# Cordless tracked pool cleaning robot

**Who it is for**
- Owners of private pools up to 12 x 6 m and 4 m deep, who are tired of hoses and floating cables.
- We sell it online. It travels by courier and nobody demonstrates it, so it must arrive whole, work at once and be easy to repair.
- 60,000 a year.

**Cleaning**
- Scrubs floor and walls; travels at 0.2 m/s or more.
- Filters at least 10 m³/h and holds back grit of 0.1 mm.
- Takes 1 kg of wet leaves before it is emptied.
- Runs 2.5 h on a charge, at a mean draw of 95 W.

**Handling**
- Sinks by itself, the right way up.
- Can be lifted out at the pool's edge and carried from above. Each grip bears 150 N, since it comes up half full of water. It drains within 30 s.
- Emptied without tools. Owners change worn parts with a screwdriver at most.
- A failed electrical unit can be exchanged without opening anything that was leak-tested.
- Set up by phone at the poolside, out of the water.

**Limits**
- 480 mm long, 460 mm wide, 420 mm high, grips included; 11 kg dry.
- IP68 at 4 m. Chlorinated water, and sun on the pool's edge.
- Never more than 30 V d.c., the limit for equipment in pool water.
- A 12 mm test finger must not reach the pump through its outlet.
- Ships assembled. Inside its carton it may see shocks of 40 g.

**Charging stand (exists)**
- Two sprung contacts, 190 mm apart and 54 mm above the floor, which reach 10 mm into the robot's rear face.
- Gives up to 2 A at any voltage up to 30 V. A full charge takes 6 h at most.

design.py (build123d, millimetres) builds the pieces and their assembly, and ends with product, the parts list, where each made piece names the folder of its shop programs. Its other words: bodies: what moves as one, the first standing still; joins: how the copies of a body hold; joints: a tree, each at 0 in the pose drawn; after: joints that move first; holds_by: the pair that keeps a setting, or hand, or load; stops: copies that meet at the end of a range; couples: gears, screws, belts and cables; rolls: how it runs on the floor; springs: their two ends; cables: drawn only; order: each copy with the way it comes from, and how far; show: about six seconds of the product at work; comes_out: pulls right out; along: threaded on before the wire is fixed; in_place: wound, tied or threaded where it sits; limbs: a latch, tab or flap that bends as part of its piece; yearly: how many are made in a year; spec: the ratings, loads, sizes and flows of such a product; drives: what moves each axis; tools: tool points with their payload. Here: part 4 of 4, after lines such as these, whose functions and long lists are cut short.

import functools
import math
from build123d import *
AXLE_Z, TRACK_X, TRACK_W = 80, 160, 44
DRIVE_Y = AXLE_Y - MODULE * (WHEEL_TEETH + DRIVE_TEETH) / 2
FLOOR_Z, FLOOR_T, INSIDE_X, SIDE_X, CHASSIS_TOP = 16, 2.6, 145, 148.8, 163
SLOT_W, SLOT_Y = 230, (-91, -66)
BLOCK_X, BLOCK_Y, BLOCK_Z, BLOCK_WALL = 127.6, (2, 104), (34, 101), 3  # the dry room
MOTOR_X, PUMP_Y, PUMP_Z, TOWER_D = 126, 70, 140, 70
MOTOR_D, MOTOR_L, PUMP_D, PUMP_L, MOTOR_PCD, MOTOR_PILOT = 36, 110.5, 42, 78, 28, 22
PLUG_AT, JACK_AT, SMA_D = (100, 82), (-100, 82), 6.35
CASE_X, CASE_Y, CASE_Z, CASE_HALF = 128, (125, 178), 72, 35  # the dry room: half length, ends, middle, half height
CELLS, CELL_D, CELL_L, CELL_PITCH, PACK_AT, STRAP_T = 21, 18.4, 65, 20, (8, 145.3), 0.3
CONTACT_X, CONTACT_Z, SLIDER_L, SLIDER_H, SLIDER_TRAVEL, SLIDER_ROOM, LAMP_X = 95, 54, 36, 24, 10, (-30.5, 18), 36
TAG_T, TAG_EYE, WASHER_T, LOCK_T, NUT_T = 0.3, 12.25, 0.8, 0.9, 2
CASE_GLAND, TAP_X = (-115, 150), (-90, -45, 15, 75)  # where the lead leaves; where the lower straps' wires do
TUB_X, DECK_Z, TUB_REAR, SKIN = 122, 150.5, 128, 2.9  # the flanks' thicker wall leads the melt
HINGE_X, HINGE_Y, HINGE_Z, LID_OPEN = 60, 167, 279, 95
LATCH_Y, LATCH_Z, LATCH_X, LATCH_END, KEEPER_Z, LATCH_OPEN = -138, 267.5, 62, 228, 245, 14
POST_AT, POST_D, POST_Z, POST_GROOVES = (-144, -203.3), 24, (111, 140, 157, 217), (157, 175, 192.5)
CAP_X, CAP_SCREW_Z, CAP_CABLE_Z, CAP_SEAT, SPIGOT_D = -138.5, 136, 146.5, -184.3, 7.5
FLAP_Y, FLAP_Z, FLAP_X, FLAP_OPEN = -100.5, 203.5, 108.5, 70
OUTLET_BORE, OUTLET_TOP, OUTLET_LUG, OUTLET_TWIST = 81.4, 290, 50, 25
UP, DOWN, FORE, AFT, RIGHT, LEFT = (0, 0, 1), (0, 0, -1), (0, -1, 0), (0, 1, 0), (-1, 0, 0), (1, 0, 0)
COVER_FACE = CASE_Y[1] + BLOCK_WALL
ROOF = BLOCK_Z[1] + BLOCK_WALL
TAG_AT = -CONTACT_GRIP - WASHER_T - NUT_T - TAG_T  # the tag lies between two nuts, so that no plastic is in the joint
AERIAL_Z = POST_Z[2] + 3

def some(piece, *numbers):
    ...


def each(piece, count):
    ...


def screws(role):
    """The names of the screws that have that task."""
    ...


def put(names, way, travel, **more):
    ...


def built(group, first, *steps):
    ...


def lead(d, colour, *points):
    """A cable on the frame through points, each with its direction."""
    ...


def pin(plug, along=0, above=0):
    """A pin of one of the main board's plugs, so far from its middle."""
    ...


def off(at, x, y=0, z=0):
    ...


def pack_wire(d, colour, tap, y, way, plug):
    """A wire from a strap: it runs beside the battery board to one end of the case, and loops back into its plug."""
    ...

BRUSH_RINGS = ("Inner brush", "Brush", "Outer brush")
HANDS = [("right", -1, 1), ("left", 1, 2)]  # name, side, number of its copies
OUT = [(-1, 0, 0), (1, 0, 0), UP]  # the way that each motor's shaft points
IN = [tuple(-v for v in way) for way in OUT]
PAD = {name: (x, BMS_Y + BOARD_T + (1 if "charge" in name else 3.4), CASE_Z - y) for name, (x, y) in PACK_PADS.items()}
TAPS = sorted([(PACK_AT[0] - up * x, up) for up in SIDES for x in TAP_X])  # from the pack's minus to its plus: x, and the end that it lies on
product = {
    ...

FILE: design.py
    # Rails: the pack, 7S3P, gives 25.9 V (21 to 29.4) and up to 7.5 A through the battery board's fuse and a transistor in the plus line, which the slider's Hall switch turns on and off. The return holds only the shunt.
    # The contacts charge it at 29.4 V and 2 A through two transistors of their own, one of which a controller runs as a diode. The five-core lead (two cores a pole, one for data) feeds the main board: 25.9 V for the drivers, 3.3 V at 0.5 A for the logic.
    # Each drive motor (1.25 A, 1.8 A limit) hangs on a DRV8871 and its encoder on the processor, by two wires and a four-core lead. The pump motor (2.9 A) hangs on three half bridges by three wires.
    # The pack's poles, and its taps with the thermistor, end in two keyed plugs. The aerial's lead goes by a sealed jack and a pigtail to the radio module. There is no brake, fan or stop button.
    # Every lead in a sealed block has a loop, so that it is plugged in while the base or cover stands 80 mm open; the five-core lead then slides in its gland.
    "cables": [
        lead(6, "black", (off(PAD["lead"], -7), RIGHT), (off(PAD["lead"], -26, 0, -2), (-1, 0, -0.1)), ((-110, 160, 82), (-0.5, -0.7, 0.6)), ((*CASE_GLAND, 104), UP), ((*CASE_GLAND, 134), UP), ((-92, 152, 159), LEFT), ((40, 158, 140), (1, 0, -0.2)), ((PLUG_AT[0] - 14, 148, 128), (0.8, -0.6, -0.1)), ((PLUG_AT[0], PLUG_AT[1] + 31, ROOF + 21.5), FORE), ((PLUG_AT[0], PLUG_AT[1] + 18, ROOF + 21.5), FORE)),
        *[lead(1.8, colour, ((PLUG_AT[0] + 2.2 * k, PLUG_AT[1], ROOF - 19), DOWN), ((101 + 2.2 * k, 70, 60), FORE), ((98 + 2.2 * k, 55, 76), UP), ((84, 62, 93 - 2.2 * k), (-1, 0.7, 0)), (pin("supply", 4 * k, 30), DOWN), (pin("supply", 4 * k), DOWN)) for k, colour in enumerate(("red", "black", "white"), -1)],
        *[lead(d, colour, ((side * (MOTOR_X - MOTOR_L - 4.5), DRIVE_Y + side * 7, AXLE_Z - 2 + 2.5 * k), (-side, side * 0.3, 0.3)), ((side * 1.5, DRIVE_Y + side * (r - 6), AXLE_Z + r / 2), (-side * 0.6, 0, 1)), ((-side * 3, DRIVE_Y + side * 3, AXLE_Z + r), (0, -side, 0)),
               ((side * 4, DRIVE_Y - side * r, AXLE_Z), DOWN), ((side * 6, DRIVE_Y - 2 - side * 5, 63.5 - 1.8 * k), (side, side * 0.6, -0.6)), (pin(hand, x, 6), DOWN), (pin(hand, x), DOWN))
          for hand, side, _ in HANDS for k, (d, colour, x) in enumerate([(1.3, "red", 6.25), (1.3, "black", 3.75), (2.4, "grey", -2.5)], -1) for r in [16.5 + 2 * k]],
        *[lead(1.8, colour, ((0, PUMP_Y + 2.2 * k, PUMP_Z - PUMP_L), DOWN), ((-9, PUMP_Y + 2.2 * k, 53), RIGHT), ((-32, PUMP_Y + 2.2 * k, 54), (-1, 0, 0.2)), ((-66, 68 + 2.2 * k, 76), (-0.3, 0.3, 1)), ((-54, 84 + 2.2 * k, 93), (1, 0.3, 0)),
               (pin("pump", 4 * k, 30), DOWN), (pin("pump", 4 * k), DOWN)) for k, colour in enumerate(("yellow", "green", "blue"), -1)],
        lead(1.13, "grey", (pin("aerial"), (-1, 0, 0.3)), ((-98, 60, 56), (-1, 0, 0.3)), ((-118, 76, 62), AFT), ((-106, 90, 66), (1, -0.3, 0.4)), ((*JACK_AT, 82), UP), ((*JACK_AT, BLOCK_Z[1] - 8), UP)),
        lead(2.8, "black", ((JACK_AT[0], JACK_AT[1] - 8, BLOCK_Z[1] + 18.4), FORE), ((JACK_AT[0], JACK_AT[1] - 17, BLOCK_Z[1] + 18.4), FORE), ((-118, 46, 128), (-1, -0.7, 0.4)), ((-134, 20, 138), FORE), ((-134, -90, 140), FORE),
             ((-108, -116, 118), (1, 0, -0.2)), ((-20, -116, 112), LEFT), ((-2, -133, 112), FORE), ((-20, -150, 112), RIGHT), ((-112, -150, 122), (-1, 0, 0.35)),  # slack to lift the body off
             ((CAP_X, CAP_SEAT + 6, CAP_CABLE_Z), FORE), ((CAP_X, POST_AT[1] + 9, CAP_CABLE_Z), FORE), ((*POST_AT, AERIAL_Z), UP)),
        *[pack_wire(1.2, "orange", TAPS[n], 169 + 1.5 * k, 1, off(PAD["taps"], 7, 0, TAPS[n][1] * (8.75 - 2.5 * k))) for n in range(1, 7) for k in [(n - 1) // 2]],
        pack_wire(1.8, "black", TAPS[0], 172, -1, off(PAD["pack"], -4, -1, 1.5)), pack_wire(1.8, "red", TAPS[-1], 175.5, -1, off(PAD["pack"], -4, -1, -1.5)),
        *[lead(1.8, colour, ((side * (CONTACT_X - TAG_EYE), COVER_FACE + TAG_AT, CONTACT_Z), (-side, 0, 0.5)), (PAD[pole], (-side, -0.6, 0.5))) for colour, side, pole in (("black", -1, "charge-"), ("red", 1, "charge+"))],
        lead(1.2, "white", ((PACK_AT[0], PACK_AT[1] + 12, CASE_Z + 4), UP), ((PACK_AT[0] + 10, 165.5, CASE_Z + 12), LEFT), ((104, 165.5, CASE_Z + 12), LEFT), ((112, 169, CASE_Z + 6), (0, 0.5, -1)), (off(PAD["taps"], 46), RIGHT), (off(PAD["taps"], 7), RIGHT)),
    ],
    "order": [
        *[built(f"cap {n}", f"Seal cap-{n}", put(f"Shaft seal-{2 * n - 1}", way, 40), put(f"Shaft seal-{2 * n}", way, 35), put(f"Cap O-ring-{n}", way, 10)) for n, way in enumerate(IN, 1)],
        *[built(f"shaft {n}", f"Output shaft-{n}", put([f"Drive bearing inner-{n}", f"Drive bearing outer-{n}"], OUT[n - 1], 45)) for n in (1, 2)],
        built("base", "Motor base-1", put("Block O-ring-1", UP, 15), put("Main board-1", UP, 20), put(screws("main"), UP, 15)),
        built("motor block", "Motor housing-1", put("Socket-1", UP, 25), put(["Socket nut-1", "Jack-1"], DOWN, 80), put("Jack nut-1", UP, 15), put("Heat sleeve-1", DOWN, 120),
              *[{"put": [f"Drive gearbox-{n}", f"Drive motor-{n}", f"Drive motor shaft-{n}"], "path": [[-side * 20.3, 0, 0], [0, 0, -80]]} for _, side, n in HANDS], put(["Pump motor-1", "Pump motor shaft-1"], DOWN, 130),
              *[put(some("Motor screw", *range(4 * n - 3, 4 * n + 1)), way, 25) for n, way in enumerate(OUT, 1)],
              *[put(f"@shaft {n}", OUT[n - 1], 25) for n in (1, 2)], put("Pump shaft-1", UP, 25), put("Set screw-1", (1, 0, 0), 30),
              *[step for n, way in enumerate(OUT, 1) for step in (put(f"@cap {n}", way, 60), put(screws(f"cap {n}"), way, 20), put(f"Shaft pin-{n}", AFT, 25))],
              *[step for n in (1, 2) for step in (put(f"Drive gear-{n}", OUT[n - 1], 25), put(f"Hub screw-{n}", OUT[n - 1], 15))],
              put("Motor carrier-1", DOWN, 50), put(screws("carrier"), DOWN, 40), put("@base", DOWN, 30), put(screws("base"), DOWN, 20)),
        built("pack", "Cell holder-1", put(each("Cell", CELLS), UP, 20), put("Thermistor-1", AFT, 20), put("Cell holder-2", UP, 20), put([*some("Cell strap", 1, 2, 3), "End strap-1"], DOWN, 10), put([*some("Cell strap", 4, 5, 6), "End strap-2"], UP, 10)),
        built("cover", "Battery cover-1", put(["Light pipe-1", *each("Contact O-ring", 2)], AFT, 20), put(each("Contact", 2), AFT, 20), put(each("Contact washer", 2), FORE, 20), put([*some("Contact nut", 1, 2), "Battery O-ring-1"], FORE, 20),
              put("Battery board-1", FORE, 15), put(screws("pack"), FORE, 15), put(each("Solder tag", 2), FORE, 20), put(each("Spring washer", 2), FORE, 20), put(some("Contact nut", 3, 4), FORE, 20)),
        built("slider", "Slider-1", put("Magnet-1", FORE, 8)),
        built("battery", "Battery case-1", put("Vent-1", FORE, 15), put("Vent nut-1", AFT, 60), put("Gland-1", UP, 25), {"put": ["Gland nut-1"], "path": [[0, 0, -10], [0, 50, 0]]},
              put("@pack", AFT, 60), put("@cover", AFT, 25), put(screws("case"), AFT, 20), put("@slider", AFT, 12), put("Slider spring-1", AFT, 12)),
        *[built(f"roller {n}", f"Roller-{n}", put([f"Roller bearing inner-{n}", f"Roller bearing outer-{n}"], IN[n - 1], 10)) for n in (1, 2)],
        built("brushes", "Roller support-1", *[put(f"@roller {n}", OUT[n - 1], 15) for n in (1, 2)]),
        *[built(f"wheel cap {n}", f"Wheel cap-{n}", put(f"Hub disc-{n}", OUT[n > 2], 10), put(f"Hub plug-{n}", OUT[n > 2], 12)) for n in range(1, 5)],
        built("post", "Post-1", put("Aerial-1", DOWN, 65), put("Front cap-1", DOWN, 10)),
        built("grid", "Rear grid-1", put("Drain flap-1", FORE, 12)),
        built("body", "Body-1", put("Front handle-1", FORE, 100), put(screws("handle"), AFT, 20), put("@post", FORE, 20), put(screws("post"), AFT, 20), put("@grid", AFT, 85), put("Rear float-1", UP, 60, path=[[0, -5, 0], [0, 0, 60]])),
        built("basket", [*each("Coarse mesh", 2), *each("Coarse end mesh", 2)], put("Basket-1", DOWN, 220)),
        built("canister", [*each("Fine mesh", 2), *each("Fine end mesh", 2)], put("Canister-1", DOWN, 250), put("Mouth seal-1", DOWN, 15),
              put("Inlet flap-1", UP, 90), put("Flap spring-1", UP, 90), put("Bail-1", UP, 30), *[put([f"Flap pin-{n}", f"Bail pin-{n}"], OUT[n - 1], 30) for n in (1, 2)], put("Canister seal-1", UP, 10), put("@basket", UP, 240)),
        built("arch", "Arch-1", put("Arch face-1", FORE, 10)),
        built("lid", "Lid-1", put("Badge-1", UP, 30), put("@arch", UP, 10), put(screws("arch"), DOWN, 45)),
        {"put": ["Chassis-1"]},
        put("Lip-1", DOWN, 30), *[put(screws("lip")[2 * n - 2 : 2 * n], IN[n - 1], 25) for n in (1, 2)],
        *[{"put": [f"Outer bearing-{n}"], "path": [[-side * 22, 0, 0], [0, -120, 0]]} for _, side, n in HANDS],
        put("@brushes", FORE, 130), put(screws("support"), AFT, 20),
        *[step for n in (1, 2) for step in (put(f"Brush gear-{n}", OUT[n - 1], 60), put(screws("brush")[n - 1], OUT[n - 1], 70))],
        *[{"put": each(ring, 2), "in_place": "wound"} for ring in BRUSH_RINGS],
        put("@motor block", UP, 160), put(screws("block"), UP, 140), put("@battery", UP, 160), put(screws("battery"), AFT, 35), put("Plug-1", UP, 70), put("Float-1", UP, 110), put(each("Sump flap", 2), UP, 160),
        *[step for _, _, n in HANDS for way in [OUT[n - 1]] for step in (
            put(some("Wheel", 2 * n - 1, 2 * n), way, 35), put(some("Axle sleeve", 2 * n - 1, 2 * n), way, 45), put(screws("axle")[2 * n - 2 : 2 * n], way, 25), put(f"Track-{n}", way, 40),
            put(f"@wheel cap {2 * n - 1}", way, 35), put(f"@wheel cap {2 * n}", way, 35), put(f"Side cover-{n}", way, 70), put(screws("cover")[4 * n - 4 : 4 * n], way, 40))],
        put("Aerial plug-1", UP, 70),  # crimped on the aerial's lead once that is through the bumper, and screwed on while the body stands beside the chassis
        put("@body", UP, 200), put(screws("body"), DOWN, 25), put("Inlet channel-1", UP, 290), put(screws("channel"), UP, 290), put("Impeller-1", UP, 130), put("Hub screw-3", UP, 120),
        put("Flow outlet-1", UP, 160, turn={"at": [0, PUMP_Y, DECK_Z], "axis": list(UP), "angle": OUTLET_TWIST}), put(screws("outlet"), UP, 150), put("@canister", UP, 280), put("@lid", UP, 50), *[put(f"Hinge pin-{n}", OUT[n - 1], 20) for n in (1, 2)],
        {"put": ["Latch spring-1"], "path": [[0, 0, -2.5], [0, -80, 0]]}, put("Latch-1", FORE, 90, path=[[0, -15, 0], [0, -75, 8]]), {"put": ["Latch pin-1"], "path": [[76, 0, 0], [0, -80, 0]]},
    ],
    "show": [
        {"move": {"slider": SLIDER_TRAVEL}, "seconds": 0.3},
        {"move": {"slider": 0, "impeller": 720, "inlet flap": 55}, "seconds": 0.5},
        {"move": {"roll": 300, "impeller": 3600}, "seconds": 1.3, "steady": True},
        {"move": {"roll": 0, "impeller": 6480}, "seconds": 1.3, "steady": True},
        {"move": {"inlet flap": 0, "drain flap": 40, "right sump flap": 30, "left sump flap": 30, "latch": LATCH_OPEN}, "seconds": 0.5},
        {"move": {"lid": LID_OPEN, "drain flap": 0, "right sump flap": 0, "left sump flap": 0}, "seconds": 1},
        {"move": {"bail": 90}, "seconds": 0.3},
        {"move": {"canister": 220}, "seconds": 1},
    ],
    "spec": {"size": [410, 429, 372], "grams": 9200, "volts": 25.9, "watts": 95, "ip": 68, "run_hours": 2.5,  # the mass is an estimate; 95 W and 2.5 h are missed until the pump has a better impeller
             "loads": [{"on": "Front handle-1", "newtons": 150, "way": list(UP)}, {"on": "Arch-1", "newtons": 150, "way": list(UP)}],  # lifted from the pool, still half full of water
             "flows": [  # up to the filter cloth, and from it through the pump
                 {"of": "water", "bar": 0.05, "in": [0, sum(SLOT_Y) / 2, FLOOR_Z], "out": [0, -40, 150], "open": {"inlet flap": FLAP_OPEN}, "bore": 15},
                 {"of": "water", "bar": 0.05, "in": [70, PUMP_Y, DECK_Z + 25], "out": [0, PUMP_Y + 26, OUTLET_TOP + 4], "bore": 6}]},
}
